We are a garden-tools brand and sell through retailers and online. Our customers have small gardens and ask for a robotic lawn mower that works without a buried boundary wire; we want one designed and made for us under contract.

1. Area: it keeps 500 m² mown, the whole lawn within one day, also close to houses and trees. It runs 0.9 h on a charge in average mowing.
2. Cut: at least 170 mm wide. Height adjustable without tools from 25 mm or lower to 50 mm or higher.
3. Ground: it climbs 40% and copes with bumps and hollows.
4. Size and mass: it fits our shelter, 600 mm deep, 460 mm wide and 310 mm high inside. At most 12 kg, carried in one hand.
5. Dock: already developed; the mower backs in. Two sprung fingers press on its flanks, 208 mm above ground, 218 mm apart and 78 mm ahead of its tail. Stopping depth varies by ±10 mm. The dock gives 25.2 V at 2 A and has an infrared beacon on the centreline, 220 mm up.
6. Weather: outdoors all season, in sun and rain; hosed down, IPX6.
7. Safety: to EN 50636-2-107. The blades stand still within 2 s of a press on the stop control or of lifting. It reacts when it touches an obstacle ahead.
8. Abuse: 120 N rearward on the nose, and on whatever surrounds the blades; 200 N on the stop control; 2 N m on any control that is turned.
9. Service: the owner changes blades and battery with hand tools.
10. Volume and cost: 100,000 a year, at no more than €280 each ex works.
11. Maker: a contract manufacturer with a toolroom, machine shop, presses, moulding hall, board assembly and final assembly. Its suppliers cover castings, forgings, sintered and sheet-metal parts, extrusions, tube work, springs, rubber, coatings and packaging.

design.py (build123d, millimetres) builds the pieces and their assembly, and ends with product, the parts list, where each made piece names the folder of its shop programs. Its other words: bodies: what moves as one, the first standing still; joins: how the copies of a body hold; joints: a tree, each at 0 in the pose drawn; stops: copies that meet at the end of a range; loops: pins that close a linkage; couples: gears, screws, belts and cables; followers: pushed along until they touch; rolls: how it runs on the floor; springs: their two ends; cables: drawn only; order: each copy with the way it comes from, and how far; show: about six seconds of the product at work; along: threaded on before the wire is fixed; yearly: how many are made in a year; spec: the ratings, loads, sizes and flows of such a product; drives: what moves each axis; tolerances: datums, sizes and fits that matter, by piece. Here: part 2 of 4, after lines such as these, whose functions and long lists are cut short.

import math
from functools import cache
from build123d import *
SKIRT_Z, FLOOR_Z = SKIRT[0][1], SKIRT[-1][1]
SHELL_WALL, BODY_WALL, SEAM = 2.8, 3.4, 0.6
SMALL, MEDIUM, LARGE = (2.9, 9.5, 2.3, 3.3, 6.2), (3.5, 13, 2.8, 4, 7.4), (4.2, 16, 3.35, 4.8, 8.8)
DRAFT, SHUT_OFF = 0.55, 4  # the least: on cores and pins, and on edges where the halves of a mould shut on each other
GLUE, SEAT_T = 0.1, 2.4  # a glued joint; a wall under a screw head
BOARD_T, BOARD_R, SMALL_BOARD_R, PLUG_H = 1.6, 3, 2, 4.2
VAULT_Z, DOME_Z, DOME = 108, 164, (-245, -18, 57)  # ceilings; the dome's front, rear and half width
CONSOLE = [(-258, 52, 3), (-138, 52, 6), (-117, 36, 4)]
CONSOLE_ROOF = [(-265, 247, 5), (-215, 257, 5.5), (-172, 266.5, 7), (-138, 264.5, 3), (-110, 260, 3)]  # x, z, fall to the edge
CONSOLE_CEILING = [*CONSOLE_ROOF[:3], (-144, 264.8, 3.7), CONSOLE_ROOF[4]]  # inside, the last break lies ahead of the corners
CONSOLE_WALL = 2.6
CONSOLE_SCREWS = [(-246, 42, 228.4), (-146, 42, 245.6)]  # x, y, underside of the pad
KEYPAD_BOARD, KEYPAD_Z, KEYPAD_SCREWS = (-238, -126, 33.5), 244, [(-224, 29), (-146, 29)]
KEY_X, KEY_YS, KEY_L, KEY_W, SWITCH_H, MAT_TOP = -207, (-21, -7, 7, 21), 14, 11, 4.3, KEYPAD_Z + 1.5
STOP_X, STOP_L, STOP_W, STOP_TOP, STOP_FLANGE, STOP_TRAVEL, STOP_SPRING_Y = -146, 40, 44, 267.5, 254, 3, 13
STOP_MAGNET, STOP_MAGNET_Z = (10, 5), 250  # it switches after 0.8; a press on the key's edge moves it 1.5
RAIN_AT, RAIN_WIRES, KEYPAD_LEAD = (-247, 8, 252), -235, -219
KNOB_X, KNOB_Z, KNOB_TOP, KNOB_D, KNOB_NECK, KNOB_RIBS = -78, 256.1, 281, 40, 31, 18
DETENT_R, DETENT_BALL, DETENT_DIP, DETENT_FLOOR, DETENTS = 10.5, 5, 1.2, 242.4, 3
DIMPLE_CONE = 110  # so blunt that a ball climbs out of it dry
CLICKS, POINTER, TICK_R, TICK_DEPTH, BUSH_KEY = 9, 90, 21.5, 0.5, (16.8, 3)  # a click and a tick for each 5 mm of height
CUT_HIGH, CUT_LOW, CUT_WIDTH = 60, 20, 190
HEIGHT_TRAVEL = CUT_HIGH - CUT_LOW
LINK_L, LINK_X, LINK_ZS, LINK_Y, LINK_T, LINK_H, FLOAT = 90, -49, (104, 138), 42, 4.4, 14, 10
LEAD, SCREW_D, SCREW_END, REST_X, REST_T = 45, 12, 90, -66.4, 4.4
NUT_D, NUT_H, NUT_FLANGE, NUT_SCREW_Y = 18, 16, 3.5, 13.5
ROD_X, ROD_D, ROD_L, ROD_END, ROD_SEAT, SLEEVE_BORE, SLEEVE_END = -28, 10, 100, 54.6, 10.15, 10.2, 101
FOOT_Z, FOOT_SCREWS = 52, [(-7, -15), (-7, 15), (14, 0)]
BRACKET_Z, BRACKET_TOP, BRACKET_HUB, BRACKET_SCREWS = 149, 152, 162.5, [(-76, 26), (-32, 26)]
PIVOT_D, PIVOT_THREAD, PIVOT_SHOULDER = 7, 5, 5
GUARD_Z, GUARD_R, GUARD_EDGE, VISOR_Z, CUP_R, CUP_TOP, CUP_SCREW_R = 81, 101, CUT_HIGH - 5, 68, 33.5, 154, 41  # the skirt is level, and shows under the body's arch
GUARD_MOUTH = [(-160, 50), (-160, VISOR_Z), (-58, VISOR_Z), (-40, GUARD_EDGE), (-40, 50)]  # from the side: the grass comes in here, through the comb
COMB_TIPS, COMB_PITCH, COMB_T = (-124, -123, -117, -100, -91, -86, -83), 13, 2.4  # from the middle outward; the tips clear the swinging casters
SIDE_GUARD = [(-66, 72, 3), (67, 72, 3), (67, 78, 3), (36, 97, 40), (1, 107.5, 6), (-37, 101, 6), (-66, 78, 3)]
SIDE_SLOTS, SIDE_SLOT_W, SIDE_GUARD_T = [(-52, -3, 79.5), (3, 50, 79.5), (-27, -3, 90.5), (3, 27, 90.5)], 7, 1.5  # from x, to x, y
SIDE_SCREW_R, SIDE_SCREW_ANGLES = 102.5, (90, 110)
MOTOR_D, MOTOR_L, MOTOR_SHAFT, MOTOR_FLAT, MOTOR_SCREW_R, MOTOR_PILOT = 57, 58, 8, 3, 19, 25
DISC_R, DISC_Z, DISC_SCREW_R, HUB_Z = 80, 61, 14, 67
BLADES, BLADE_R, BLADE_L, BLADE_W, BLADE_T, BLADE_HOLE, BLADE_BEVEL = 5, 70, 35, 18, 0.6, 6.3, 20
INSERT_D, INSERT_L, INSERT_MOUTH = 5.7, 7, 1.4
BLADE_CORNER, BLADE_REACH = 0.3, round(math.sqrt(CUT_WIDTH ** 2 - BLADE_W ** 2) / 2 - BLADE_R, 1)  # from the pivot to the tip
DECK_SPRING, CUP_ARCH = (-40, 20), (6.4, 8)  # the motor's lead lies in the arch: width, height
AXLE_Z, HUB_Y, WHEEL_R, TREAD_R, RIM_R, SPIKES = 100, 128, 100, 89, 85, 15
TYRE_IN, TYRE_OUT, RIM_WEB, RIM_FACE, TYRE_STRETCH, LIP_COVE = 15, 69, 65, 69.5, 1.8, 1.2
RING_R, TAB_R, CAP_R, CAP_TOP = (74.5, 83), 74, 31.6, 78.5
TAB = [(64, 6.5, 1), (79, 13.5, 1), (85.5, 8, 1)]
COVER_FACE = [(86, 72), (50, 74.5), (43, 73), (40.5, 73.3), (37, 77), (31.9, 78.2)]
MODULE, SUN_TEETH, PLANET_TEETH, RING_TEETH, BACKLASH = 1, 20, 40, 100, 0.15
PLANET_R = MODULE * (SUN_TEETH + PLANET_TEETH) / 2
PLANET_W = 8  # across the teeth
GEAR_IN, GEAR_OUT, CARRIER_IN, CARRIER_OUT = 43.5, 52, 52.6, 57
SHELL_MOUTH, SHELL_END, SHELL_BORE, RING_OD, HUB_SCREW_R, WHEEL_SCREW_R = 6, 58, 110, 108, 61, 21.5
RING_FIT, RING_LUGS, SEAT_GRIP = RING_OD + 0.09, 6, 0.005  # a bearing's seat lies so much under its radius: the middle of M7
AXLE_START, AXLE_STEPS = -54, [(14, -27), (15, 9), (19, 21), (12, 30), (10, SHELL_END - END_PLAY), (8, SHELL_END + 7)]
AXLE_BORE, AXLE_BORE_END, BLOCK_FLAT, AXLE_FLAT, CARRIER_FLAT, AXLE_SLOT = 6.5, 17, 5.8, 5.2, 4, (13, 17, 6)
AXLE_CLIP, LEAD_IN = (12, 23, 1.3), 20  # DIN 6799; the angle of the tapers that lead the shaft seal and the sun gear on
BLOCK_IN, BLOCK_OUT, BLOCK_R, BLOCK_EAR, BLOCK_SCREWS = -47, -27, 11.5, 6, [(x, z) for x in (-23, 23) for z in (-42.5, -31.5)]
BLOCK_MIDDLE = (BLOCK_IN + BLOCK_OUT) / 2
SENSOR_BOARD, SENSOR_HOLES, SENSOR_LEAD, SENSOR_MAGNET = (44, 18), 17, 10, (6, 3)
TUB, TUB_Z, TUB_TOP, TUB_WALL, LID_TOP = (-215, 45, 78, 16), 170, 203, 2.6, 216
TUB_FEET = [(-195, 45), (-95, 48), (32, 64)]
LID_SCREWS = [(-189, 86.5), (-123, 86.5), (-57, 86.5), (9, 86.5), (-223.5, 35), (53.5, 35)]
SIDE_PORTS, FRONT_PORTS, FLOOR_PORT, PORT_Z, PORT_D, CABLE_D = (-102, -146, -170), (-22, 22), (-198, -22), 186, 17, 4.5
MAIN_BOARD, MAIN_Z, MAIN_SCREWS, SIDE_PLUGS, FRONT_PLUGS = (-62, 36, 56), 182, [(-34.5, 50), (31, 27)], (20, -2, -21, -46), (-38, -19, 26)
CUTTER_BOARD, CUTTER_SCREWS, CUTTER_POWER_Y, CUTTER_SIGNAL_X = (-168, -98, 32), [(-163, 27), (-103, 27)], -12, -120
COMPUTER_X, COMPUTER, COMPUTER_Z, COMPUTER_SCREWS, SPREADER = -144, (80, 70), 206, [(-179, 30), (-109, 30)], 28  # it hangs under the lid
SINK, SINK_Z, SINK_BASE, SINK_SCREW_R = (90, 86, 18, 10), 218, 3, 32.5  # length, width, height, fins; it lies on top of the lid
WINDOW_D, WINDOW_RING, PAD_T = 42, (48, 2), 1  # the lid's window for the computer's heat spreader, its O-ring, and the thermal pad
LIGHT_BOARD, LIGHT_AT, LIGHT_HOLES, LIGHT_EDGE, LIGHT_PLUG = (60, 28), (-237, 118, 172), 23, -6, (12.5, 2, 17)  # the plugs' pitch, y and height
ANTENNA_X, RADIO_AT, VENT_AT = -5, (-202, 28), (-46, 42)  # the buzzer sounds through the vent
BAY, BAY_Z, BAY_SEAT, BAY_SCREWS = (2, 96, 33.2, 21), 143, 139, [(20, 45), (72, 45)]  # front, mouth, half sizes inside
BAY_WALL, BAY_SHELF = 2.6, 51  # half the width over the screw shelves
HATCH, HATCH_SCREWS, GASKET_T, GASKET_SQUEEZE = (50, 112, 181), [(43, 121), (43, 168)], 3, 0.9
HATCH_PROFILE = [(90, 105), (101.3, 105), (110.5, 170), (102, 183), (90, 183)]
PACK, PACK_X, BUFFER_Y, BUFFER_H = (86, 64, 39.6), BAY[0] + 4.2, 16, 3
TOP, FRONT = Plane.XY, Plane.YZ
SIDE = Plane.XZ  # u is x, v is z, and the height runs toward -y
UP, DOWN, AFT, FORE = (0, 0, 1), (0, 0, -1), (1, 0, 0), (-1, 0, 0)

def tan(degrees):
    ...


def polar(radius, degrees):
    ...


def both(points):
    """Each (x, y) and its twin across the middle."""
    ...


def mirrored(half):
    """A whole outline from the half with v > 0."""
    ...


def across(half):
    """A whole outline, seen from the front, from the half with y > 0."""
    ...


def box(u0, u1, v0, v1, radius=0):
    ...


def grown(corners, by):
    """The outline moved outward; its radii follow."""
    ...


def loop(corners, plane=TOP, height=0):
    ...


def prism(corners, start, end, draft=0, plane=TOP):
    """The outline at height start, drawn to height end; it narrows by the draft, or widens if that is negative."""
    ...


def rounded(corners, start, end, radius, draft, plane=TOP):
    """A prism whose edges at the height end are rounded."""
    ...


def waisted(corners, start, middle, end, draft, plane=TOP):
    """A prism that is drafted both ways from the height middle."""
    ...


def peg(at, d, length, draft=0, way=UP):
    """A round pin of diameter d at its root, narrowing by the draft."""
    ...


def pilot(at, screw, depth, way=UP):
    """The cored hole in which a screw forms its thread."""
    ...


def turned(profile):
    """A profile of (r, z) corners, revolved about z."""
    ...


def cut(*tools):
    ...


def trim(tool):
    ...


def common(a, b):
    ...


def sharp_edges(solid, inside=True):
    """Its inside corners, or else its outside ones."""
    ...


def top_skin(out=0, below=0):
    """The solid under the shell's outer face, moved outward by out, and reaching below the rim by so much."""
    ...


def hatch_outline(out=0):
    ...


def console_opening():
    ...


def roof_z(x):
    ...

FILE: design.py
def console_hull(out=0, sections=CONSOLE_ROOF):
    roof = Solid.make_loft([loop(across([(59, 200), (59, top + out - 1.5 * fall), (38, top + out)]), FRONT, x)
                            for x, top, fall in sections], ruled=True)
    plan = [(x, y, max(radius, CONSOLE_WALL)) for x, y, radius in grown(mirrored(CONSOLE), out)]
    return common(roof, prism(plan, 222 + out, 275, 2))


def key_outline(y, out=0):
    return grown(box(KEY_X - KEY_L / 2, KEY_X + KEY_L / 2, y - KEY_W / 2, y + KEY_W / 2, 3), out)


def stop_outline(out=0):
    return grown(box(STOP_X - STOP_L / 2, STOP_X + STOP_L / 2, -STOP_W / 2, STOP_W / 2, 4), out)


def keypad_outline(out=0):
    front, rear, half = KEYPAD_BOARD
    return grown(box(front, rear, -half, half, BOARD_R), out)


def make_console():
    rain_x, rain_y, rain_z = RAIN_AT
    with BuildPart() as room:
        add(console_hull(-CONSOLE_WALL, CONSOLE_CEILING))
        fillet([edge for edge in sharp_edges(room.solid(), inside=False) if edge.bounding_box().min.Z > CONSOLE_SCREWS[0][2]], CONSOLE_WALL / 2)
        cut(*[peg((x, side * y, z), MEDIUM[4] - 0.4, 30, -0.6) for x, y, z in CONSOLE_SCREWS for side in (-1, 1)])
        cut(*[peg((x, y, KEYPAD_Z), SMALL[4], 25, -0.6) for x, y in both(KEYPAD_SCREWS)])
        cut(prism(stop_outline(2), STOP_FLANGE + 1.6, 272, -0.6))
        cut(*[prism(box(KEY_X + way * 10.5 - 0.7, KEY_X + way * 10.5 + 0.7, -30, 30), MAT_TOP - 0.3, 270, -0.6) for way in (-1, 1)])  # they hold the keypad down
        cut(*[peg((rain_x, side * rain_y, rain_z - 7), 6.5, 8, -1) for side in (-1, 1)])
    with BuildPart() as console:
        add(console_hull())
        add([peg((rain_x, side * rain_y, rain_z), 8, 2.6, -15, DOWN) for side in (-1, 1)])
        cut(room.part)
        keep = prism(grown(console_opening(), -1), 230, 270)
        cut(top_skin(0.06) - keep)
        holes = [pilot((x, side * y, z), MEDIUM, roof_z(x) - z - 4) for x, y, z in CONSOLE_SCREWS for side in (-1, 1)]
        holes += [pilot((x, y, KEYPAD_Z - 1), SMALL, roof_z(x) - KEYPAD_Z - 1) for x, y in both(KEYPAD_SCREWS)]
        holes += [prism(key_outline(y, 0.4), KEYPAD_Z + 8, 270, 0.6) for y in KEY_YS] + [prism(stop_outline(0.35), STOP_FLANGE, 272, 0.6)]
        cut(*holes, *[peg((rain_x, side * rain_y, rain_z + 1), 2.92, 12, way=DOWN) for side in (-1, 1)])
    return console.part


def make_keypad():
    """Silicone. Each key has a stem that presses its switch; the mat roofs the whole board, and rain drips off its lip."""
    slope = (roof_z(KEY_X + 5) - roof_z(KEY_X - 5)) / 10
    face = Plane(origin=(KEY_X, 0, roof_z(KEY_X) + 1.2), x_dir=(1, 0, slope), z_dir=(-slope, 0, 1))
    with BuildPart() as pad:
        add([prism(key_outline(y, 0.1), KEYPAD_Z + 1, 270, 0.6) for y in KEY_YS])
        split(bisect_by=face, keep=Keep.BOTTOM)
        add(prism(keypad_outline(1.3), KEYPAD_Z - BOARD_T - 0.8, MAT_TOP))
        cut(prism(keypad_outline(0.1), KEYPAD_Z - 4, KEYPAD_Z), *[peg((x, y, KEYPAD_Z - 1), SMALL[4] - 0.4, 4) for x, y in both(KEYPAD_SCREWS)])
        for y in KEY_YS:
            cut(prism(key_outline(y, -1.3), KEYPAD_Z - 1, roof_z(KEY_X) - 2, 1) - peg((KEY_X, y, KEYPAD_Z + SWITCH_H + 0.4), 3, 12, -1))
    return pad.part


def make_stop_key():
    face = Plane(origin=(STOP_X, 0, STOP_TOP), x_dir=(1, 0, -0.06), z_dir=(0.06, 0, 1))
    with BuildPart() as key:
        add(prism(stop_outline(), STOP_FLANGE, 272, 0.6))
        split(bisect_by=face, keep=Keep.BOTTOM)
        fillet(key.faces().sort_by(Axis.Z)[-1].edges(), 1.2)
        add(prism(stop_outline(2.2), STOP_FLANGE, STOP_FLANGE + 1.6))
        cut(rounded(stop_outline(-2), STOP_FLANGE - 1, STOP_TOP - 3, 1, 0.6))
        rim = MAT_TOP + STOP_TRAVEL  # the skirt lands beside the board's screws, wherever the key is struck
        skirt = prism(stop_outline(2.2), STOP_FLANGE, rim, 0.6) - prism(stop_outline(0.4), STOP_FLANGE, rim, -0.6)
        add(skirt - prism(box(KEYPAD_BOARD[1] - 0.5, 0, -30, 30), STOP_FLANGE, rim, -0.6))
        for side in (-1, 1):
            add([peg((STOP_X, side * STOP_SPRING_Y, rim + 1.5), 4, 16, -0.6), peg((STOP_X, side * STOP_SPRING_Y, STOP_TOP - 4), 8, 1.5)])
        d, thick = STOP_MAGNET
        add(peg((STOP_X, 0, STOP_MAGNET_Z), d + 3, STOP_TOP - 2.5 - STOP_MAGNET_Z, -0.6))
        cut(peg((STOP_X, 0, STOP_MAGNET_Z), d + GLUE + 0.1, thick, 0.6), peg((STOP_X, 0, STOP_MAGNET_Z), d - 1.2, STOP_TOP - 3 - STOP_MAGNET_Z, 0.6))
    return key.part


ELECTRODE = [(0, -9), (1.2, -9), (1.5, -8.6), (1.5, 0), (2.8, 0), (2.8, 0.6), (2.2, 1.2), (0, 1.2)]


def make_rain_electrode():
    with BuildPart() as stud:
        add(turned(ELECTRODE))
    return stud.part


# Electronics tub and battery bay

def tub_outline(out=0):
    front, rear, half, radius = TUB
    return grown(box(front, rear, -half, half, radius), out)


def ports():
    """The middle of the tub's wall at each socket, and the way out: left, right, front and floor."""
    inset = (TUB_TOP - PORT_Z) * tan(1) + TUB_WALL / 2
    sides = [((x, side * (TUB[2] - inset), PORT_Z), (0, side, 0)) for side in (-1, 1) for x in SIDE_PORTS]
    return [*sides, *[((TUB[0] + inset, y, PORT_Z), FORE) for y in FRONT_PORTS], ((*FLOOR_PORT, TUB_Z + TUB_WALL / 2), DOWN)]


def lid_ear(x, y, start, end, draft):
    """A tab from the flange to the lid screw at x, y."""
    outward = (0, math.copysign(1, y), 0) if abs(y) > TUB[2] else (math.copysign(1, x), 0, 0)
    return prism([(-4.5, -4.4), (4.4, -4.4, 4), (4.4, 4.4, 4), (-4.5, 4.4)], start, end, draft, Plane(origin=(x, y, 0), x_dir=outward, z_dir=UP))


def tub_bosses():
    """Under the main board and the cutter board: x, y, top."""
    return [(x, y, MAIN_Z) for x, y in both(MAIN_SCREWS + CUTTER_SCREWS)]


def make_tub():
    floor, foot = TUB_Z + TUB_WALL, DOME_Z + BODY_WALL
    with BuildPart() as tub:
        add([rounded(tub_outline(), TUB_TOP, TUB_Z, 1.5 * TUB_WALL, 1), prism(tub_outline(5.5), TUB_TOP, TUB_TOP - 4.2, 1)])
        fillet(sharp_edges(tub.solid()), TUB_WALL / 2)
        add([lid_ear(x, y, TUB_TOP, TUB_TOP - 3, 1) for x, y in both(LID_SCREWS)])
        add([peg((x, y, TUB_TOP - 1), MEDIUM[4] - 0.3, 11, 1, DOWN) for x, y in both(LID_SCREWS)])
        cut(rounded(tub_outline(-TUB_WALL), TUB_TOP, floor, TUB_WALL / 2, 1))
        cut(prism(tub_outline(3.4), TUB_TOP - 2.3, TUB_TOP + 1) - prism(tub_outline(-0.4), TUB_TOP - 3, TUB_TOP + 2))  # seal groove
        add([peg((x, y, top), SMALL[4], top - floor + 1, -1, DOWN) for x, y, top in tub_bosses()])
        for x, y in both(TUB_FEET):
            add([peg((x, y, foot), MEDIUM[4] + 1, 4, -1), peg((x, y, foot + 12.6), MEDIUM[4], 9, -1, DOWN)])
        for x in (-184, -158, -124, -45, -15):
            add(prism(box(x - 0.8, x + 0.8, -72, 72), floor - 1, floor + 3, 1))
        with Locations((KNOB_X, 0, 0)):  # the chimney for the height screw, with a step for its O-ring
            add(turned([(5, TUB_Z + 1), (10.3, TUB_Z + 1), (10, LID_TOP - 9), (8.5, LID_TOP - 9), (8.4, LID_TOP - 3.2), (5, LID_TOP - 3.2)]))
        holes = [peg((KNOB_X, 0, LID_TOP), SCREW_D + 1.4, 50, -0.6, DOWN)]
        holes += [pilot((x, y, TUB_TOP + 1), MEDIUM, 14, DOWN) for x, y in both(LID_SCREWS)]
        holes += [pilot((x, y, top + 1), SMALL, 10.2, DOWN) for x, y, top in tub_bosses()]
        holes += [pilot((x, y, foot - 1), MEDIUM, 11.8) for x, y in both(TUB_FEET)]
        cut(*holes, *[peg(Vector(at) - Vector(way) * 3, PORT_D, 6, way=way) for at, way in ports()])
    return tub.part


def sink_screws():
    return [polar(SINK_SCREW_R, 60 * k) for k in range(6)]


def make_lid():
    ceiling, (bore, cord) = LID_TOP - TUB_WALL, WINDOW_RING
    with BuildPart() as lid:
        add([rounded(tub_outline(), TUB_TOP, LID_TOP, 1.5 * TUB_WALL, 8), prism(tub_outline(5.5), TUB_TOP, TUB_TOP + 3, 1)])
        cut(rounded(tub_outline(-TUB_WALL), TUB_TOP, ceiling, TUB_WALL / 2, 8))
        add(peg((KNOB_X, 0, LID_TOP - 11), 24.4, 9, -1))
        fillet(sharp_edges(lid.solid()), TUB_WALL / 2)
        add([lid_ear(x, y, TUB_TOP, TUB_TOP + 3, 1) for x, y in both(LID_SCREWS)])
        for x in (COMPUTER_SCREWS[0][0], COMPUTER_X, COMPUTER_SCREWS[1][0], -55):
            add(prism(box(x - 0.8, x + 0.8, -75, 75), ceiling + 1, ceiling - 4, 1))
        add([peg((x, y, COMPUTER_Z), SMALL[4], ceiling - COMPUTER_Z + 1, -1) for x, y in both(COMPUTER_SCREWS)])
        with Locations((COMPUTER_X, 0, 0)):  # the heat sink's seat, with a groove that squeezes its O-ring by a quarter
            add([peg((0, 0, SINK_Z), bore + 10, SINK_Z - LID_TOP + 1, -3, DOWN), *[peg((x, y, SINK_Z), SMALL[4], 9.5, 1, DOWN) for x, y in sink_screws()]])
            cut(peg((0, 0, SINK_Z + 1), WINDOW_D, 12, -1, DOWN), turned(box(bore / 2 - 0.3, bore / 2 + 1.25 * cord, SINK_Z - 0.75 * cord, SINK_Z + 1)))
            cut(*[pilot((x, y, SINK_Z + 1), SMALL, 8.5, DOWN) for x, y in sink_screws()])
        cut(peg((KNOB_X, 0, ceiling), 20.2, 10, -0.5, DOWN), peg((KNOB_X, 0, ceiling - 1), SCREW_D + 2, 5), peg((*VENT_AT, ceiling - 1), 5, 5))
        cut(*[peg((x, y, TUB_TOP - 1), MEDIUM[3], 5) for x, y in both(LID_SCREWS)], *[pilot((x, y, COMPUTER_Z - 1), SMALL, 9.5) for x, y in both(COMPUTER_SCREWS)])
    return lid.part


def make_lid_seal():
    """A ring of 3 mm cord; the lid squeezes it by a quarter."""
    path = loop(tub_outline(1.5), height=TUB_TOP - 0.8)
    with BuildPart() as seal:
        add(Solid.sweep(Face(Wire.make_circle(1.5, Plane(origin=path @ 0, z_dir=path % 0))), path))
    return seal.part


def board(outline, holes, pegs=()):
    with BuildPart() as bare:
        add(prism(outline, 0, BOARD_T))
        cut(*[peg((x, y, -1), d, BOARD_T + 2) for spots, d in ((holes, 3.2), (pegs, 3)) for x, y in spots])
    return bare.part


PEG_INSET, PEG_PAIR = 4.58, (-2.35, 2.35)  # the pegs of the Molex Micro-Fit 3.0 plugs; one of eight poles has two


def make_main_board():
    front, rear, half = MAIN_BOARD
    motor_x, pack_x, charge_x, _ = SIDE_PLUGS
    pegs = [*both([(motor_x + u, half - PEG_INSET) for u in PEG_PAIR]), (pack_x, half - PEG_INSET), (charge_x, half - PEG_INSET), (front + PEG_INSET, FRONT_PLUGS[0])]
    return board(box(front, rear, -half, half, BOARD_R), both(MAIN_SCREWS), pegs)


def make_cutter_board():
    front, rear, half = CUTTER_BOARD
    return board(box(front, rear, -half, half, BOARD_R), both(CUTTER_SCREWS), [*[(front + PEG_INSET, u) for u in PEG_PAIR], (rear - PEG_INSET, CUTTER_POWER_Y)])


def make_keypad_board():
    front, rear, half = KEYPAD_BOARD
    return board(box(front, rear, -half, half, BOARD_R), both(KEYPAD_SCREWS))


def make_light_board():
    length, width = LIGHT_BOARD
    return board(box(-length / 2, length / 2, LIGHT_EDGE, LIGHT_EDGE + width, SMALL_BOARD_R), [(way * LIGHT_HOLES, 0) for way in (-1, 1)])


def make_sensor_board():
    length, width = SENSOR_BOARD
    return board(box(-length / 2, length / 2, -width / 2, width / 2, SMALL_BOARD_R), [(way * SENSOR_HOLES, 0) for way in (-1, 1)])


def sink_section():
    _, width, height, fins = SINK
    pitch = (width - 1.6) / (fins - 1)
    comb = [(-width / 2 + k * pitch + v, z) for k in range(fins) for v, z in ((0, SINK_BASE), (0, height), (1.6, height), (1.6, SINK_BASE))]
    return [(-width / 2, 0), *comb[1:-1], (width / 2, 0)]


def make_heat_sink():
    """Its screws stand between the fins."""
    with BuildPart() as sink:
        add(prism(sink_section(), -SINK[0] / 2, SINK[0] / 2, plane=FRONT))
        cut(*[peg((x, y, 0), SMALL[3], SINK_BASE) for x, y in sink_screws()])
    return sink.part


def bay_outline(out=0):
    return grown(box(-BAY[2], BAY[2], BAY_Z - BAY[3], BAY_Z + BAY[3], 4), out)


def make_battery_bay():
    front, mouth, half, _ = BAY
    with BuildPart() as bay:
        add(rounded(bay_outline(BAY_WALL), mouth, front, 1.5 * BAY_WALL, DRAFT, FRONT))
        add(prism(hatch_outline(2.5), mouth, mouth - 3, 1, FRONT))
        add(prism(box(-BAY_SHELF, BAY_SHELF, BAY_SEAT - 1, BAY_SEAT + SEAT_T + 1, 1), mouth - 2, 12, DRAFT, FRONT))
        fillet(sharp_edges(bay.solid()), BAY_WALL / 2)
        cut(*[peg((x, y, z), 9.4, 3, way=way) for x, y in both(BAY_SCREWS) for z, way in ((BAY_SEAT, DOWN), (BAY_SEAT + SEAT_T, UP))])
        add([peg((mouth - 1, side * y, z), MEDIUM[4], 12, 1, FORE) for y, z in HATCH_SCREWS for side in (-1, 1)])
        cut(rounded(bay_outline(), mouth, front + BAY_WALL, BAY_WALL / 2, DRAFT, FRONT), prism(box(-10, 10, BAY_Z - 5, BAY_Z + 5, 1), 0, 6, plane=FRONT))
        cut(*[pilot((mouth + 1, side * y, z), MEDIUM, 12, FORE) for y, z in HATCH_SCREWS for side in (-1, 1)])
        cut(*[peg((x, y, BAY_SEAT - 1), MEDIUM[3], 6) for x, y in both(BAY_SCREWS)])
    return bay.part


HATCH_SEAT, HATCH_COLLAR = BAY[1] + GASKET_T - GASKET_SQUEEZE, 6.6  # collars through the foam gasket set its squeeze


def make_battery_hatch():
    screws = [(side * y, z) for y, z in HATCH_SCREWS for side in (-1, 1)]
    with BuildPart() as hatch:
        add(prism(hatch_outline(), HATCH_SEAT, 115, 1.5, FRONT))
        cut(common(prism(hatch_outline(-2.8), HATCH_SEAT, 115, 1.5, FRONT), prism(grown(HATCH_PROFILE, -2.6), -60, 60, plane=SIDE)))
        fillet(sharp_edges(hatch.solid()), 1.3)
        add([peg((HATCH_SEAT, y, z), 11.6, 14, -1, AFT) for y, z in screws])
        add([peg((BAY[1], y, z), HATCH_COLLAR, GASKET_T, way=AFT) for y, z in screws])
        add([prism(box(y - 1, y + 1, BAY_Z - 12, BAY_Z + 14), 110, PACK_X + PACK[0] + 0.8 * BUFFER_H, 0.6, FRONT) for y in (-BUFFER_Y, BUFFER_Y)])  # they press the pack into its socket
        trim(prism([(HATCH_PROFILE[0][0] - 5, HATCH_PROFILE[0][1]), *HATCH_PROFILE[1:]], -60, 60, plane=SIDE))
        cut(*[peg((HATCH_SEAT + SEAT_T, y, z), 7.6, 14, -1, AFT) for y, z in screws], *[peg((BAY[1] - 1, y, z), MEDIUM[3], 6, way=AFT) for y, z in screws])
    return hatch.part


def gasket_outlines():
    """Outer edge and opening of the hatch gasket, about the middle of the bay."""
    lowered = lambda corners: [(y, z - BAY_Z, r) for y, z, r in corners]
    return lowered(hatch_outline(-0.2)), lowered(bay_outline(0.3))


def make_hatch_gasket():
    outer, opening = gasket_outlines()
    with BuildPart() as gasket:
        add(prism(outer, 0, GASKET_T))
        cut(prism(opening, 0, GASKET_T), *[peg((side * y, z - BAY_Z, 0), HATCH_COLLAR + 0.4, GASKET_T) for y, z in HATCH_SCREWS for side in (-1, 1)])
    return gasket.part


# Height knob, screw and linkage

def d_section(d, flat, start, end, draft=0):
    """A round with one flat, which faces +y."""
    return common(peg((0, 0, start), d, end - start, draft), prism(box(-d, d, -d, flat), start, end, draft))


def d_mouth(d, flat, face, way):
    """The lead-in of a sintered bore with one flat, from the face at this height. It ends in a land, so that the punch has no feather edge."""
    depth, land = 0.5, 0.15
    return common(peg((0, 0, face), d + 2 * (depth + land), depth, 45, way), prism(box(-d, d, -d, flat + depth + land), face, face + depth * way[2], 45))


KNOB_SHOULDER, KNOB_WEB = KNOB_Z + 9.5, KNOB_Z + 11.5
KNOB_FLAT, FLAT_START, KNOB_THREAD = 3.5, KNOB_Z - 0.5, (9, 11)  # flat, thread and hole in the screw's end
CAP_SEAT, CAP_CATCH = KNOB_SHOULDER + 2.4, KNOB_SHOULDER + 5
CAP_FLAT, CAP_PARTING = 15.8, CAP_CATCH - 0.15


def make_knob():
    """Its web sits on the end of the height screw."""
    neck, grip, top, hub = KNOB_NECK / 2, KNOB_D / 2 - 1.2, KNOB_TOP - 2, SCREW_D / 2 + 2.3
    with BuildPart() as knob:
        add(turned([(0, KNOB_Z), (neck - 0.2, KNOB_Z), (neck, KNOB_SHOULDER - 0.6), (grip, KNOB_SHOULDER, 0.4), (grip - 0.2, top, 2), (16.25, top),
                    (16.15, CAP_CATCH + 0.1), (16.47, CAP_CATCH), (16.47, CAP_SEAT), (neck - 2.4, CAP_SEAT), (neck - 2.6, KNOB_Z + 2.6),
                    (hub + 0.2, KNOB_Z + 2.6), (hub, KNOB_WEB + 2.5), (0, KNOB_WEB + 2.5)]))
        rib = prism([(grip - 1, -2.2), (KNOB_D / 2, -1.9, 0.6), (KNOB_D / 2, 1.9, 0.6), (grip - 1, 2.2)], KNOB_SHOULDER + 0.4, top - 2, 1.5)
        with PolarLocations(0, KNOB_RIBS):
            add(rib)
        pointer = [[(neck - 1, -half), (tip, -0.3), (tip, 0.3), (neck - 1, half)] for half, tip in ((1.8, grip - 0.6), (2.2, grip - 0.2))]
        add(Solid.make_loft([loop(outline, TOP.rotated((0, 0, POINTER)), z) for outline, z in zip(pointer, (KNOB_Z + 0.2, KNOB_SHOULDER + 0.3))], ruled=True))
        cut(d_section(SCREW_D + 0.32, KNOB_FLAT + 0.16, KNOB_Z, KNOB_WEB, DRAFT), peg((0, 0, KNOB_WEB - 1), 4.5, 5))
        ball, half = DETENT_BALL / 2, DIMPLE_CONE / 2
        apex = DETENT_DIP - ball + ball / math.sin(math.radians(half))
        with PolarLocations(DETENT_R, CLICKS):
            cut(peg((0, 0, KNOB_Z), 2 * apex * tan(half), DETENT_DIP + 0.1, half))
    return knob.part


def make_knob_cap():
    """Its bead snaps into the knob; a flat leaves room for the stub of its gate."""
    with BuildPart() as cap:
        add(turned([(0, KNOB_TOP), (15, KNOB_TOP, 1), (16, KNOB_TOP - 2), (16.1, CAP_CATCH), (16.46, CAP_CATCH - 0.1), (16.46, CAP_CATCH - 0.7), (15.9, CAP_SEAT),
                    (14.7, CAP_SEAT), (14.4, KNOB_TOP - 2.2, 1), (0, KNOB_TOP - 2.2)]))
        trim(waisted(box(-KNOB_D, CAP_FLAT, -KNOB_D, KNOB_D), CAP_SEAT - 1, CAP_PARTING, KNOB_TOP + 1, DRAFT))
    return cap.part


def detent_spots():
    return [polar(DETENT_R, 360 / DETENTS * k) for k in range(DETENTS)]


def make_knob_bush():
    """A key sets the detents in line with the shell's ticks."""
    top, seat, low = KNOB_Z - 0.8, 254.1, DETENT_FLOOR - 2
    with BuildPart() as bush:
        add(turned([(6.2, top), (19, top, 0.5), (19, seat), (15, seat), (14.85, low), (13, low), (12.8, top - 2.6), (8.6, top - 2.6), (8.4, low), (6.35, low)]))
        add([peg((x, y, low), DETENT_BALL + 2.7, top - low - 1, -0.8) for x, y in detent_spots()])
        add(prism(box(14, BUSH_KEY[0], -BUSH_KEY[1] / 2, BUSH_KEY[1] / 2), seat + 0.5, seat - 4, 1))
        cut(*[peg((x, y, DETENT_FLOOR), DETENT_BALL + 0.1, 15, -DRAFT) for x, y in detent_spots()])
    return bush.part


NUT_Z, SCREW_GROOVE = BRACKET_Z - NUT_H, BRACKET_HUB + 0.05
LOWEST_NUT = NUT_Z - HEIGHT_TRAVEL  # there it meets a clip, so a hand's force at the stop stays in the screw


def nut_outline(r):
    """A round of radius r, drawn out to the two screws of the nut's flange."""
    ear = SMALL[4] / 2 + 0.3
    sine = (r - ear) / NUT_SCREW_Y
    x, y = r / math.sqrt(1 - sine ** 2), r / sine
    return [(x, 0, r), (0, y, ear), (-x, 0, r), (0, -y, ear)]


def tapped(d, thread, depth):
    """A blind coarse thread, downward from z = 0, with the drill's point."""
    drill = {4: 3.3}[d] / 2
    return turned([(0, 0), (d / 2, 0), (d / 2, -thread), (drill, -thread), (drill, -depth), (0, -depth - drill / tan(59))])


def make_height_carriage():
    """The nut's seat, the guide sleeve and the links' pivots. The upper link rests on its cross blade, and the lower one meets it after the float.
    The sleeve ends in an edge that scrapes dried grass off the rod."""
    front, flange = KNOB_X + NUT_D / 2 + 0.4, NUT_Z + NUT_FLANGE
    taper, reach = LINK_Y * tan(DRAFT), LINK_Y + LINK_T
    rest = LINK_ZS[1] - LINK_H / 2 + taper
    limit = LINK_ZS[0] + LINK_H / 2 / math.cos(math.radians(FLOAT)) + (LINK_X - REST_X + REST_T / 2 - taper) * tan(FLOAT) - taper
    with BuildPart() as carriage:
        with Locations((KNOB_X, 0, 0)):
            add(prism(nut_outline(NUT_D / 2 + 2.5), flange, BRACKET_Z))
        with Locations((ROD_X, 0, 0)):
            add(turned([(0, SLEEVE_END), (SLEEVE_BORE / 2 + 0.8, SLEEVE_END), (ROD_D / 2 + 3, SLEEVE_END + 1.6), (ROD_D / 2 + 3, BRACKET_Z), (0, BRACKET_Z)]))
        add(prism([(front, BRACKET_Z - 1), (ROD_X - 6, BRACKET_Z - 1), (ROD_X - 6, SLEEVE_END + 1.7), (LINK_X, SLEEVE_END + 1.7), (front, limit)], -1.3, 1.3, plane=SIDE))
        add(waisted(box(REST_X - REST_T / 2, REST_X + REST_T / 2, limit, rest), -reach, 0, reach, DRAFT, SIDE))
        for z, start in zip(LINK_ZS, (LINK_X - 2, front)):  # gussets against a push on the deck's side
            gusset = prism(mirrored([(start, 6), (LINK_X, 34), (ROD_X - 2, 6)]), z - 2, z + 2)
            add(common(gusset, waisted(box(KNOB_X, ROD_X, z - 1.2, z + 1.2), -reach, 0, reach, DRAFT, SIDE)))
        add([peg((LINK_X, 0, z), 11, LINK_Y, DRAFT, (0, side, 0)) for z in LINK_ZS for side in (-1, 1)])
        cut(*[peg((LINK_X, side * LINK_Y, z), 0.8 * PIVOT_THREAD, LINK_Y - 1.5, DRAFT, (0, -side, 0)) for z in LINK_ZS for side in (-1, 1)])
        cut(peg((KNOB_X, 0, BRACKET_Z), NUT_D + 0.3, BRACKET_Z - flange, DRAFT, DOWN), peg((ROD_X, 0, BRACKET_Z), SLEEVE_BORE, BRACKET_Z - SLEEVE_END, way=DOWN))
        cut(*[peg((KNOB_X, side * NUT_SCREW_Y, flange), SMALL[2] - 0.05, BRACKET_Z - flange, -DRAFT) for side in (-1, 1)])
    return carriage.part


ROD_TOP = ROD_END + ROD_L + 0.4  # the floor of the guide rod's upper seat


def make_deck_bracket():
    """Hangs under the dome and carries the height screw and the guide rod's upper end."""
    with BuildPart() as bracket:
        add(prism(mirrored([(KNOB_X - 11, 12, 4), (KNOB_X, 33, 5), (ROD_X + 4, 33, 5), (ROD_X + 9, 10, 4)]), BRACKET_Z, BRACKET_TOP, 1))
        add([peg((KNOB_X, 0, BRACKET_HUB), SCREW_D + 7, 11, -1, DOWN), peg((ROD_X, 0, ROD_TOP + 2.8), ROD_D + 6, 7, -1, DOWN)])
        add(prism(box(KNOB_X + 7, ROD_X - 6, -1.2, 1.2), BRACKET_TOP - 1, ROD_TOP + 2.4, 1))
        add([prism(box(x - 1.2, x + 1.2, -19, 19), BRACKET_TOP - 1, ROD_TOP + 2, 1) for x in (KNOB_X, ROD_X)])
        cut(peg((KNOB_X, 0, BRACKET_Z), SCREW_D + 0.5, 20, DRAFT), peg((ROD_X, 0, BRACKET_Z), ROD_SEAT, ROD_TOP - BRACKET_Z), *[peg((x, y, BRACKET_Z), MEDIUM[3], 6) for x, y in both(BRACKET_SCREWS)])
    return bracket.part


def make_rod_foot():
    """Hangs under the floor and holds the guide rod's lower end against knocks on the deck."""
    (screw_x, screw_y), (tail, _) = FOOT_SCREWS[1:]
    with BuildPart() as foot:
        add(prism(mirrored([(ROD_X - 7.8, 6, 4), (screw_x, screw_y + 10, 9), (tail + 7, 5, 4)]), FOOT_Z, ROD_END, 1))
        add([peg((ROD_X, 0, ROD_END - 1), ROD_D + 5, SLEEVE_END - HEIGHT_TRAVEL - ROD_END, 1), *[peg((x, y, FLOOR_Z), 11.4, FLOOR_Z - ROD_END + 1, -1, DOWN) for x, y in FOOT_SCREWS]])
        for x, y in FOOT_SCREWS:
            toward, reach = Plane(origin=(ROD_X, 0, 0), x_dir=(x - ROD_X, y, 0), z_dir=UP), math.hypot(x - ROD_X, y)
            add(Solid.make_loft([loop(box(start, reach - 4.5, -t, t), toward, z) for start, t, z in ((6, 1.1, ROD_END - 1), (reach - 7, 0.8, FLOOR_Z - 2))], ruled=True))
        cut(peg((ROD_X, 0, ROD_END), ROD_SEAT, 10), *[peg((x, y, FLOOR_Z - 4), MEDIUM[3], 5) for x, y in FOOT_SCREWS])
        cut(*[peg((x, y, FLOOR_Z - SEAT_T), 7.4, 20, -1, DOWN) for x, y in FOOT_SCREWS])
    return foot.part


def make_deck_link():
    """An H: two arms and a web. The pivot on the carriage is its origin, and it points to -x."""
    inner, eye = LINK_Y + (PIVOT_SHOULDER - LINK_T) / 2, LINK_H / 2
    side_view = prism(box(-LINK_L - eye, eye, -eye, eye, eye - 0.1), -60, 60, plane=SIDE)
    with BuildPart() as link:
        for side in (-1, 1):
            y = side * (inner + LINK_T / 2)
            add(waisted(box(-LINK_L - 9, 9, y - LINK_T / 2, y + LINK_T / 2), -eye, 0, eye, 0.6))
        add(waisted(box(-46.6, -43.4, -inner - 1, inner + 1), 1 - eye, 0, eye - 1, 0.6))
        add(prism(mirrored([(-43, inner + 1), (-62, inner + 1), (-49, 24)]), -1.4, 1.4))
        trim(side_view)
        cut(*[peg((x, -60, 0), PIVOT_D + 0.25, 120, way=(0, 1, 0)) for x in (0, -LINK_L)])
    return link.part


# Cutting deck, about the motor's axis, at the highest setting

def cup_screws():
    return [polar(CUP_SCREW_R, 45 + 90 * k) for k in range(4)]

def cup_arch():
    """It is open below, so the cup goes over the motor's lead."""
    width, height = CUP_ARCH
    return prism(box(-CUP_SCREW_R - 10, 5 - CUP_R, -width / 2, width / 2), GUARD_Z - 1, GUARD_Z + height, SHUT_OFF)


def make_motor_cup():
    with BuildPart() as cup:
        add(turned([(0, CUP_TOP), (CUP_R - 0.8, CUP_TOP, 4.2), (CUP_R, GUARD_Z + 3.2, 1.4), (CUP_SCREW_R + 7.5, GUARD_Z + 2.8), (CUP_SCREW_R + 7.6, GUARD_Z),
                    (CUP_R - 2.8, GUARD_Z), (CUP_R - 3.6, CUP_TOP - 2.8, 1.4), (0, CUP_TOP - 2.8)]))
        add([peg((x, y, GUARD_Z + 1), MEDIUM[4] + 0.3, 12, 1) for x, y in cup_screws()])
        add([peg((0, side * (CUP_R - 2.2), z), 11.4, LINK_Y - CUP_R + 2.2, 1, (0, side, 0)) for z in LINK_ZS for side in (-1, 1)])
        cut(*[peg((0, side * LINK_Y, z), 0.8 * PIVOT_THREAD, 10.5, DRAFT, (0, -side, 0)) for z in LINK_ZS for side in (-1, 1)])
        cut(*[pilot((x, y, GUARD_Z - 1), MEDIUM, 12.2) for x, y in cup_screws()])
        cut(peg((*DECK_SPRING, GUARD_Z - 1), 3, 5), cup_arch())
        cut(*[peg((*polar(19, 30 + 60 * k), CUP_TOP - 4), 8, 5) for k in range(6)])  # the disc draws air in here and down round the motor
    return cup.part


def motor_screws():
    return [polar(MOTOR_SCREW_R, 90 * k) for k in range(4)]


def side_screws():
    return [polar(SIDE_SCREW_R, angle) for angle in SIDE_SCREW_ANGLES]


def comb_tooth(y, tip):
    """It parts the grass, keeps fingers and stones from the blades, and its ramp lifts the deck over a mound."""
    heel, half = -math.sqrt(GUARD_R ** 2 - y ** 2), COMB_T / 2
    return Solid.make_loft([loop(box(x, heel + 12, y - t, y + t), height=z) for x, t, z in ((tip + 0.4, half, VISOR_Z + 0.1), (heel - 1, half - 0.2, GUARD_EDGE))], ruled=True)


def guard_hollow(out=0):
    top, low = GUARD_Z + out, GUARD_EDGE
    return turned([(0, low - 1), (GUARD_R - 2.2 + out, low - 1), (GUARD_R - 2.2 + out, low), (GUARD_R - 5.2 + out, top - 8.5, 2.5), (52, top - 3, 20), (0, top - 3)])


def make_guard():
    """Its skirt and its comb reach below the blades and their screws."""
    top, low = GUARD_Z, GUARD_EDGE
    lanes = [(k * COMB_PITCH, tip) for k, tip in enumerate(COMB_TIPS)]
    with BuildPart() as guard:
        add(turned([(0, top), (52, top, 20), (GUARD_R - 3, top - 6, 5), (GUARD_R, low), (0, low)]))
        add([peg((x, y, low), SMALL[4] + 0.8, 10.5, 1) for x, y in both(side_screws())])
        cut(prism(GUARD_MOUTH, -GUARD_R - 5, GUARD_R + 5, plane=SIDE))
        visor = [(tip, y + 2) for y, tip in lanes]
        add(prism(mirrored([*visor, (GUARD_MOUTH[2][0] + 6, visor[-1][1])]), VISOR_Z, VISOR_Z + COMB_T, 1))
        add([comb_tooth(y, tip) for y, tip in {(side * y, tip) for y, tip in lanes for side in (-1, 1)}])
        cut(guard_hollow(), peg((0, 0, top - 4), MOTOR_PILOT + 0.2, 5))
        rib = Solid.make_loft([loop([(53, top - 1), (53, top - 0.3), (GUARD_R - 10, top - 2.5), (GUARD_R - 8, top - 6.5)], SIDE, y) for y in (-0.9, 0.9)], ruled=True)
        with PolarLocations(0, 12, 15):
            add(rib)
        cut(*[peg((x, y, top - 4), 4.5, 5) for x, y in motor_screws()], *[peg((x, y, top - 4), MEDIUM[3], 5) for x, y in cup_screws()])
        cut(peg((*DECK_SPRING, top - 4), 6, 5))  # room for the spring's hook
        cut(*[pilot((x, y, low - 1), SMALL, 10) for x, y in both(side_screws())])
        air_slot = common(ring(MOTOR_D - 2, MOTOR_D + 6, top - 4, top + 1), prism([(0, 0), polar(40, -30), polar(40, 30)], top - 5, top + 2))
        with PolarLocations(0, 4):
            add(air_slot, mode=Mode.SUBTRACT)
    return guard.part


def side_slots():
    return [box(start, end, y - SIDE_SLOT_W / 2, y + SIDE_SLOT_W / 2, 3) for start, end, y in SIDE_SLOTS]


def make_side_guard():
    """A skid under the blades' path, where a hand may reach under the body's side; grass stands up through its slots. Turned over, it fits the other side."""
    with BuildPart() as plate:
        add(prism(SIDE_GUARD, 0, SIDE_GUARD_T))
        cut(*[prism(outline, 0, SIDE_GUARD_T) for outline in side_slots()], *[peg((x, y, 0), SMALL[3], SIDE_GUARD_T) for x, y in side_screws()])
    return plate.part


def disc_screws():
    return [polar(DISC_SCREW_R, 45 + 90 * k) for k in range(4)]


HUB_BORE = (MOTOR_SHAFT + 0.06, MOTOR_FLAT + 0.03)
HUB_PROFILE = [(0, HUB_Z - 2.5), (6.9, HUB_Z - 2.5), (7, HUB_Z), (20, HUB_Z), (19.8, HUB_Z + 7, 0.8), (8.6, HUB_Z + 7, 0.8), (8.4, HUB_Z + 10), (0, HUB_Z + 10)]


def make_disc_hub():
    with BuildPart() as hub:
        add(turned(HUB_PROFILE))
        cut(d_section(*HUB_BORE, HUB_Z - 4, HUB_Z + 11), *[peg((x, y, HUB_Z - 1), 4, 9) for x, y in disc_screws()])
    return hub.part


def blade_spots():
    return [polar(BLADE_R, 360 / BLADES * k) for k in range(BLADES)]


def make_cutting_disc():
    with BuildPart() as disc:
        add(turned([(7.15, HUB_Z), (27, HUB_Z, 8), (42, DISC_Z + 3, 8), (DISC_R - 2.4, DISC_Z + 3), (DISC_R - 2.3, DISC_Z + 6), (DISC_R - 0.2, DISC_Z + 6), (DISC_R, DISC_Z),
                    (41.4, DISC_Z, 8), (26.4, HUB_Z - 3, 8), (7.15, HUB_Z - 3)]))
        add([peg((x, y, DISC_Z + 1), 10.6, 7.5, 1) for x, y in blade_spots()])
        with PolarLocations(0, BLADES):
            add(prism(box(30, BLADE_R - 4, -0.9, 0.9), HUB_Z - 3.2, HUB_Z - 0.7, 1))
        cut(*[peg((x, y, HUB_Z - 4), 4.5, 5) for x, y in disc_screws()], *[peg((x, y, DISC_Z - 1), INSERT_D - 0.1, INSERT_L + 1.2) for x, y in blade_spots()])
    return disc.part


def make_blade():
    """Both long edges are ground, so the disc may run either way."""
    half, flat = BLADE_W / 2, BLADE_T / tan(BLADE_BEVEL)
    with BuildPart() as blade:
        add(prism([(-half, 0), (half, 0), (half - flat, BLADE_T), (flat - half, BLADE_T)], BLADE_REACH - BLADE_L, BLADE_REACH, plane=FRONT))
        cut(peg((0, 0, -1), BLADE_HOLE, 3))
    return blade.part


BLADE_SCREW = dict(head=9, head_h=2.4, shoulder=6, shoulder_h=DISC_Z - CUT_HIGH, thread=4, length=6.5)
BLADE_SOCKET = (2.5, 1.8)


def blade_screw_head():
    head, head_h, shoulder, shoulder_h, _, _ = BLADE_SCREW.values()
    top = shoulder_h + head_h
    return [(shoulder / 2, 0), (shoulder / 2, shoulder_h), (head / 2, shoulder_h), (head / 2, top - 0.8), (head / 2 - 0.8, top), (0, top)]


def make_blade_screw():
    """The shoulder seats at z = 0 and leaves the blade 0.4 of end play."""
    r, length = BLADE_SCREW["thread"] / 2, BLADE_SCREW["length"]
    with BuildPart() as screw:
        add(turned([(0, -length), (r - 0.3, -length), (r, 0.3 - length), (r, -0.7), (r - 0.23, -0.7), (r - 0.23, 0), *blade_screw_head()]))
        cut(socket(BLADE_SOCKET[0], blade_screw_head()[-1][1], BLADE_SOCKET[1]))
    return screw.part


def make_insert():
    """Its counterbore clears the plain neck of the blade screw."""
    with BuildPart() as insert:
        add(ring(4, INSERT_D, -INSERT_L, 0))
        cut(peg((0, 0, 0), 4.2, INSERT_MOUTH, way=DOWN))
    return insert.part


def socket(across, top, depth):
    return prism([polar(across / math.sqrt(3), 60 * k) for k in range(6)], top, top - depth)


# Drive wheel

def key_ribs(out=0, root=1.5):
    """They carry the torque from the rim into the tyre."""
    rib = prism(grown(box(RIM_R - root, RIM_R + 1.5, -2, 2), out), TYRE_IN - 1, TYRE_OUT - 8 + out, DRAFT)
    return [rib.rotate(Axis.Z, 6 + 72 * k) for k in range(5)]


def rim_radius(z):
    return RIM_R + (TYRE_OUT - z) * tan(DRAFT) - 0.3


def make_tyre():
    """Its bore is 2 % under the rim."""
    middle = (TYRE_IN + TYRE_OUT) / 2
    spike = [(TREAD_R - 1.5, -6.4), (WHEEL_R, -2.3, 0.8), (WHEEL_R, 2.3, 0.8), (TREAD_R - 1.5, 6.4)]
    with BuildPart() as tyre:
        add(turned([(rim_radius(TYRE_IN) - TYRE_STRETCH, TYRE_IN, LIP_COVE), (TREAD_R - 1.1, TYRE_IN), (TREAD_R - 0.5, TYRE_IN + 0.6), (TREAD_R, middle),
                    (TREAD_R - 0.5, TYRE_OUT - 0.6), (TREAD_R - 1.1, TYRE_OUT), (rim_radius(TYRE_OUT) - TYRE_STRETCH, TYRE_OUT)]))
        with PolarLocations(0, SPIKES, 270):
            add(prism(spike, middle, TYRE_OUT - 1.5, 0.8))
        with PolarLocations(0, SPIKES, 90):
            add(prism(spike, middle, TYRE_IN + 1.5, 0.8))
        cut(*key_ribs(0.1, 2 * TYRE_STRETCH))
    return tyre.part


def tab_spots():
    return [polar(TAB_R, 90 + 120 * k) for k in range(3)]


def wheel_screws():
    return [polar(WHEEL_SCREW_R, 45 + 90 * k) for k in range(4)]


def make_rim():
    lip, web, cove = TYRE_IN - 2.4, RIM_WEB - 3, 1.5
    with BuildPart() as rim:
        add(turned([(10.1, RIM_FACE), (28.6, RIM_FACE, cove), (31, web, cove), (RIM_R - 3.3, web, cove), (rim_radius(lip) - 3, lip), (RIM_R + 2.6, lip), (RIM_R + 2.5, TYRE_IN),
                    (rim_radius(TYRE_IN), TYRE_IN, LIP_COVE), (rim_radius(TYRE_OUT), TYRE_OUT), (RIM_R - 3, TYRE_OUT), (RIM_R - 3.2, RIM_WEB, cove), (33.6, RIM_WEB, cove),
                    (32.4, RIM_FACE + 3, 2 * cove), (10.1, RIM_FACE + 3)]))
        add(key_ribs())
        with PolarLocations(0, 12, 15):
            add(Solid.make_loft([loop(box(r, RIM_R - 1.5, -t, t), height=z) for r, t, z in ((63, 1.1, web + 1), (78, 0.7, 26))], ruled=True))
            add(Solid.make_loft([loop(box(32.5, r, -t, t), height=z) for r, t, z in ((72, 1, RIM_WEB - 1), (33, 0.8, RIM_FACE))], ruled=True))
        add([peg((x, y, web + 1), MEDIUM[4], 11, 1, DOWN) for x, y in tab_spots()])
        dogs = [prism(box(17, 30.5, side * 6.1 - 1.2, side * 6.1 + 1.2), RIM_FACE + 0.5, RIM_FACE - 4, 2) for side in (-1, 1)]  # they straddle the hub's bosses and take the torque
        with PolarLocations(0, 4, 45):
            add(dogs)
        cut(*[pilot((x, y, RIM_WEB + 1), MEDIUM, 15, DOWN) for x, y in tab_spots()], *[peg((x, y, RIM_FACE - 1), 4.5, 5) for x, y in wheel_screws()])
    return rim.part


def cover_z(r):
    (r0, z0), (r1, z1) = COVER_FACE[:2]
    return z0 + (z1 - z0) * (r - r0) / (r1 - r0)


def make_wheel_cover():
    edge, *dish, hole = COVER_FACE
    with BuildPart() as cover:
        add(turned([(edge[0] + 0.1, TYRE_OUT), (*edge, 0.8), *[(*c, 2.5) for c in dish], hole, (hole[0], hole[1] - 2.4),
                    *[(r - 0.6 * (r < 42), z - 2.4, 2) for r, z in reversed(dish)], (edge[0] - 2.4, edge[1] - 2.2), (edge[0] - 2.3, TYRE_OUT)]))
        add([peg((x, y, RIM_WEB), 11.4, 6, -1) for x, y in tab_spots()])
        cut(*[peg((x, y, RIM_WEB + 2.4), 7.6, 10, -1) for x, y in tab_spots()], *[peg((x, y, RIM_WEB - 1), MEDIUM[3], 5) for x, y in tab_spots()])
        cut(prism([(-8, -87), (8, -87), (6, -83.6), (-6, -83.6)], edge[1] - 0.9, 80))  # notch for a lever
    return cover.part


def make_wheel_ring():
    inner, outer = RING_R
    with BuildPart() as ring:
        add(turned([(inner, 70), (outer, 70), (outer - 0.2, 74.2, 0.4), (inner + 0.2, 74.7, 0.4)]))
        with PolarLocations(0, 3, 90):
            add(prism(mirrored(TAB), 72, 75.8, 8))
        cut(turned([(55, 60), (90, 60), (90, cover_z(90) + GLUE / 2), (55, cover_z(55) + GLUE / 2)]))
        add([peg((x, y, 73.5), 7.5, 2.5, 1, DOWN) - peg((x, y, 73), 5, 3, -1, DOWN) for x, y in tab_spots()])  # they enter the wells of the cover's screws
    return ring.part


def make_wheel_cap():
    """Its bead snaps behind the cover's edge."""
    catch, low = COVER_FACE[-1][1] - 2.5, RIM_FACE + 3
    with BuildPart() as cap:
        add(turned([(0, CAP_TOP), (CAP_R, CAP_TOP, 0.6), (CAP_R + 0.1, catch), (CAP_R + 0.7, catch - 0.3), (CAP_R + 0.7, catch - 0.8), (CAP_R - 0.2, low),
                    (CAP_R - 1.3, low), (CAP_R - 1.5, CAP_TOP - 2), (0, CAP_TOP - 2)]))
    return cap.part


# Hub drive

def gear(teeth, tip, root, thicken, start, end):
    """An involute spur outline with a tooth on +x; tip and root in modules from the pitch circle."""
    pitch = MODULE * teeth / 2
    base = pitch * math.cos(math.radians(20))
    involute = lambda r: math.sqrt(max((r / base) ** 2 - 1, 0)) - math.acos(min(base / r, 1))
    half = lambda r: math.degrees((math.pi * MODULE / 2 + thicken) / (2 * pitch) + involute(pitch) - involute(r))
    low, high = pitch - root * MODULE, pitch + tip * MODULE
    radii, edges = [max(low, base), (max(low, base) + high) / 2, high], []
    for k in range(teeth):
        spot = lambda r, way, tooth=k: Vector(*polar(r, 360 * tooth / teeth + way * half(r)), start)
        edges += [Edge.make_three_point_arc(*(spot(r, -1) for r in radii)), Edge.make_line(spot(high, -1), spot(high, 1)),
                  Edge.make_three_point_arc(*(spot(r, 1) for r in reversed(radii))), Edge.make_line(spot(low, 1), spot(low, -1, k + 1))]
        if low < base:
            edges += [Edge.make_line(spot(low, way), spot(base, way)) for way in (-1, 1)]
    return Solid.extrude(Face(Wire(edges)), (0, 0, end - start))


SUN_BORE, SUN_FLAT = 13.5, 6.2


def make_sun_gear():
    with BuildPart() as sun:
        add(gear(SUN_TEETH, 1, 1.25, -BACKLASH / 2, GEAR_IN - 0.5, GEAR_OUT))
        cut(d_section(SUN_BORE - 0.03, SUN_FLAT, GEAR_IN - 2, GEAR_OUT + 1))
    return sun.part


def make_planet_gear():
    with BuildPart() as planet:
        add(gear(PLANET_TEETH, 1, 1.25, -BACKLASH / 2, GEAR_OUT - PLANET_W, GEAR_OUT))
        for face, way in ((GEAR_OUT - PLANET_W, 1), (GEAR_OUT, -1)):
            cut(turned([(6, face - way), (16, face - way), (15.8, face + way * 2.4), (6.2, face + way * 2.4)]))
        cut(peg((0, 0, GEAR_IN - 1), 6.2, 12))
    return planet.part


def ring_lugs():
    """They key the ring gear to the hub shell. The shell is warmed to 140 C, so the ring slides in and is turned until they drop home."""
    lug = prism(box(51.5, 53.05, -4, 4), GEAR_OUT, GEAR_OUT + 1.4, 6)
    return [lug.rotate(Axis.Z, 360 / RING_LUGS * k) for k in range(RING_LUGS)]


def lug_pockets():
    pocket = prism(box(50, 53.2, -4.2, 4.2), GEAR_OUT - 0.5, GEAR_OUT + 2, 2)
    return [pocket.rotate(Axis.Z, 360 / RING_LUGS * k) for k in range(RING_LUGS)]


def make_ring_gear():
    with BuildPart() as ring:
        add([peg((0, 0, GEAR_IN), RING_FIT, GEAR_OUT - GEAR_IN), *ring_lugs()])
        cut(gear(RING_TEETH, 1.25, 1, BACKLASH / 2, GEAR_IN - 1, GEAR_OUT + 1).rotate(Axis.Z, 180 / RING_TEETH))
    return ring.part


def planet_spots():
    return [polar(PLANET_R, 120 * k) for k in range(3)]


CARRIER_BORE = AXLE_STEPS[4][0] - 0.03  # a press fit, which carries the torque together with the flat


def make_carrier():
    with BuildPart() as carrier:
        add(prism([(*polar(PLANET_R + 16, 120 * k), 8) for k in range(3)], CARRIER_IN, CARRIER_OUT))
        cut(d_section(CARRIER_BORE, CARRIER_FLAT, CARRIER_IN - 1, CARRIER_OUT + 1), d_mouth(CARRIER_BORE, CARRIER_FLAT, CARRIER_IN, UP))
        cut(*[peg((x, y, CARRIER_IN - 1), 5.96, 7) for x, y in planet_spots()])
    return carrier.part


PLANET_PIN = [(0, GEAR_IN - 1.2), (4.2, GEAR_IN - 1.2), (4.5, GEAR_IN - 0.9), (4.5, GEAR_IN + 0.2), (3, GEAR_IN + 0.2), (3, CARRIER_OUT - 0.5), (2.7, CARRIER_OUT), (0, CARRIER_OUT)]


def make_planet_pin():
    with BuildPart() as pin:
        add(turned(PLANET_PIN))
    return pin.part


CLIP_GROOVE = (BLOCK_IN - AXLE_CLIP[2] - 0.05, BLOCK_IN)


def axle_profile():
    """(r, z) from the inner end to the outer, with a lead-in on each step."""
    (seat, seat_end), (track, track_end), (collar, _) = ((d / 2, end) for d, end in AXLE_STEPS[:3])
    points = [(seat - 1, AXLE_START), (seat, AXLE_START + 1 / tan(LEAD_IN)), (seat, seat_end), (track, seat_end + (track - seat) / tan(LEAD_IN)), (track, track_end), (collar - 0.4, track_end)]
    start = track_end + 0.4
    for d, end in AXLE_STEPS[2:]:
        points += [(d / 2, start), (d / 2, end - 0.4), (d / 2 - 0.4, end)]
        start = end
    return points


AXLE_FLATS = [(BLOCK_FLAT, AXLE_START - 1, BLOCK_OUT), (AXLE_FLAT, AXLE_STEPS[2][1], AXLE_STEPS[3][1] + 1), (CARRIER_FLAT, CARRIER_IN, SHELL_END + 1)]


def make_axle():
    """Hollow for the motor's lead, whose bare end is drawn in and soldered to the stator; flats key it to the block, the stator and the carrier."""
    profile, bore = axle_profile(), AXLE_BORE / 2
    first, last, width = AXLE_SLOT
    with BuildPart() as axle:
        add(turned([(bore, AXLE_START), *profile, (0, profile[-1][1]), (0, AXLE_BORE_END + bore / tan(70)), (bore, AXLE_BORE_END)]))
        cut(turned(box(AXLE_CLIP[0] / 2, 12, *CLIP_GROOVE)), *[prism(box(-12, 12, flat, 12), start, end) for flat, start, end in AXLE_FLATS])
        cut(prism(box(-width / 2, width / 2, first - width / 2, last + width / 2, width / 2), 0, -12, plane=SIDE))
    return axle.part


def block_outline():
    ear = 30
    with BuildSketch() as outline:
        Circle(BLOCK_R)
        with Locations((0, -BLOCK_EAR / 2)):
            RectangleRounded(2 * ear, BLOCK_EAR, 1.5)
    return outline.sketch


def make_block_blank():
    bore = AXLE_STEPS[0][0] + 0.1, BLOCK_FLAT + 0.05
    with BuildPart() as blank:
        extrude(block_outline().moved(Pos(0, 0, BLOCK_IN)), BLOCK_OUT - BLOCK_IN)
        cut(d_section(*bore, BLOCK_IN - 1, BLOCK_OUT + 1), d_mouth(*bore, BLOCK_OUT, DOWN))
    return blank.part


def make_axle_block():
    """Its screws are tightened once the axle has lined it up; a set screw on the axle's flat takes up the play."""
    with BuildPart() as block:
        add(make_block_blank())
        cut(peg((0, 0, BLOCK_MIDDLE), 4, BLOCK_R + 1, way=(0, 1, 0)), *[peg((x, 1, z), LARGE[3], 8, way=(0, -1, 0)) for x, z in BLOCK_SCREWS])
    return block.part


def hub_screws():
    return [polar(HUB_SCREW_R, 60 * k) for k in range(6)]


SHELL_SEAT, SHELL_LUG, SHELL_PILOT, HUB_THREAD = GEAR_IN - 3, 14, RIM_FACE + 2.5, (8.2, 9.4)
# The hub shell's turned inside, from the mouth to the bearing seat's floor.
SHELL_INSIDE = [(SHELL_BORE / 2 + 0.8, SHELL_MOUTH), (SHELL_BORE / 2, SHELL_MOUTH + 1.6), (SHELL_BORE / 2, SHELL_SEAT - 1), (RING_OD / 2, SHELL_SEAT + 1), (RING_OD / 2, GEAR_OUT),
                (52, GEAR_OUT), (52, SHELL_END), (11.4, SHELL_END), (11 - SEAT_GRIP, SHELL_END + 0.4), (11 - SEAT_GRIP, SHELL_END + 7), (9, SHELL_END + 7), (9, SHELL_END + 8), (0, SHELL_END + 8)]


def hub_shell_outside(stock=0):
    """As cast; the mouth is faced."""
    mouth, end = SHELL_MOUTH - stock, SHELL_END + 3
    with BuildPart() as casting:
        add(turned([(0, mouth), (58.6, mouth), (57.4, GEAR_OUT + 1), (55.4, end, 2.5), (15, end, 1), (14.7, RIM_FACE - 0.5, 0.8), (10, RIM_FACE - 0.5), (9.9, SHELL_PILOT, 0.6), (0, SHELL_PILOT)]))
        add([peg((x, y, mouth), 10.4, SHELL_LUG + stock, 1.5) for x, y in hub_screws()])
        add([peg((x, y, RIM_FACE), 9.4, 9.5, -2, DOWN) for x, y in wheel_screws()])
        with PolarLocations(0, 4, 45):
            add(prism(box(13, 18, -1.6, 1.6), end - 1, RIM_FACE - 1.5, 2))
    return casting.part


def make_hub_shell():
    with BuildPart() as shell:
        add(hub_shell_outside())
        cut(turned([(0, SHELL_MOUTH), *SHELL_INSIDE]))
        cut(*lug_pockets())
        with Locations([Pos(x, y, SHELL_MOUTH) * Rot(180, 0, 0) for x, y in hub_screws()], [Pos(x, y, RIM_FACE) for x, y in wheel_screws()]):
            add(tapped(4, *HUB_THREAD), mode=Mode.SUBTRACT)
    return shell.part


COVER_BACK, SEAL_SEAT, SPIGOT_END = 2.5, -7.5, 13
COVER_BORE = [(16.4, 9.4), (16 - SEAT_GRIP, 9), (16 - SEAT_GRIP, 0), (13.35, 0), (13, -1), (13, SEAL_SEAT), (9, SEAL_SEAT), (9, SEAL_SEAT - 2.5)]
COVER_SPIGOT, COVER_GROOVE = SHELL_BORE / 2 - 0.03, (53.5, 8.3, 11)  # the O-ring's groove: radius, from, to
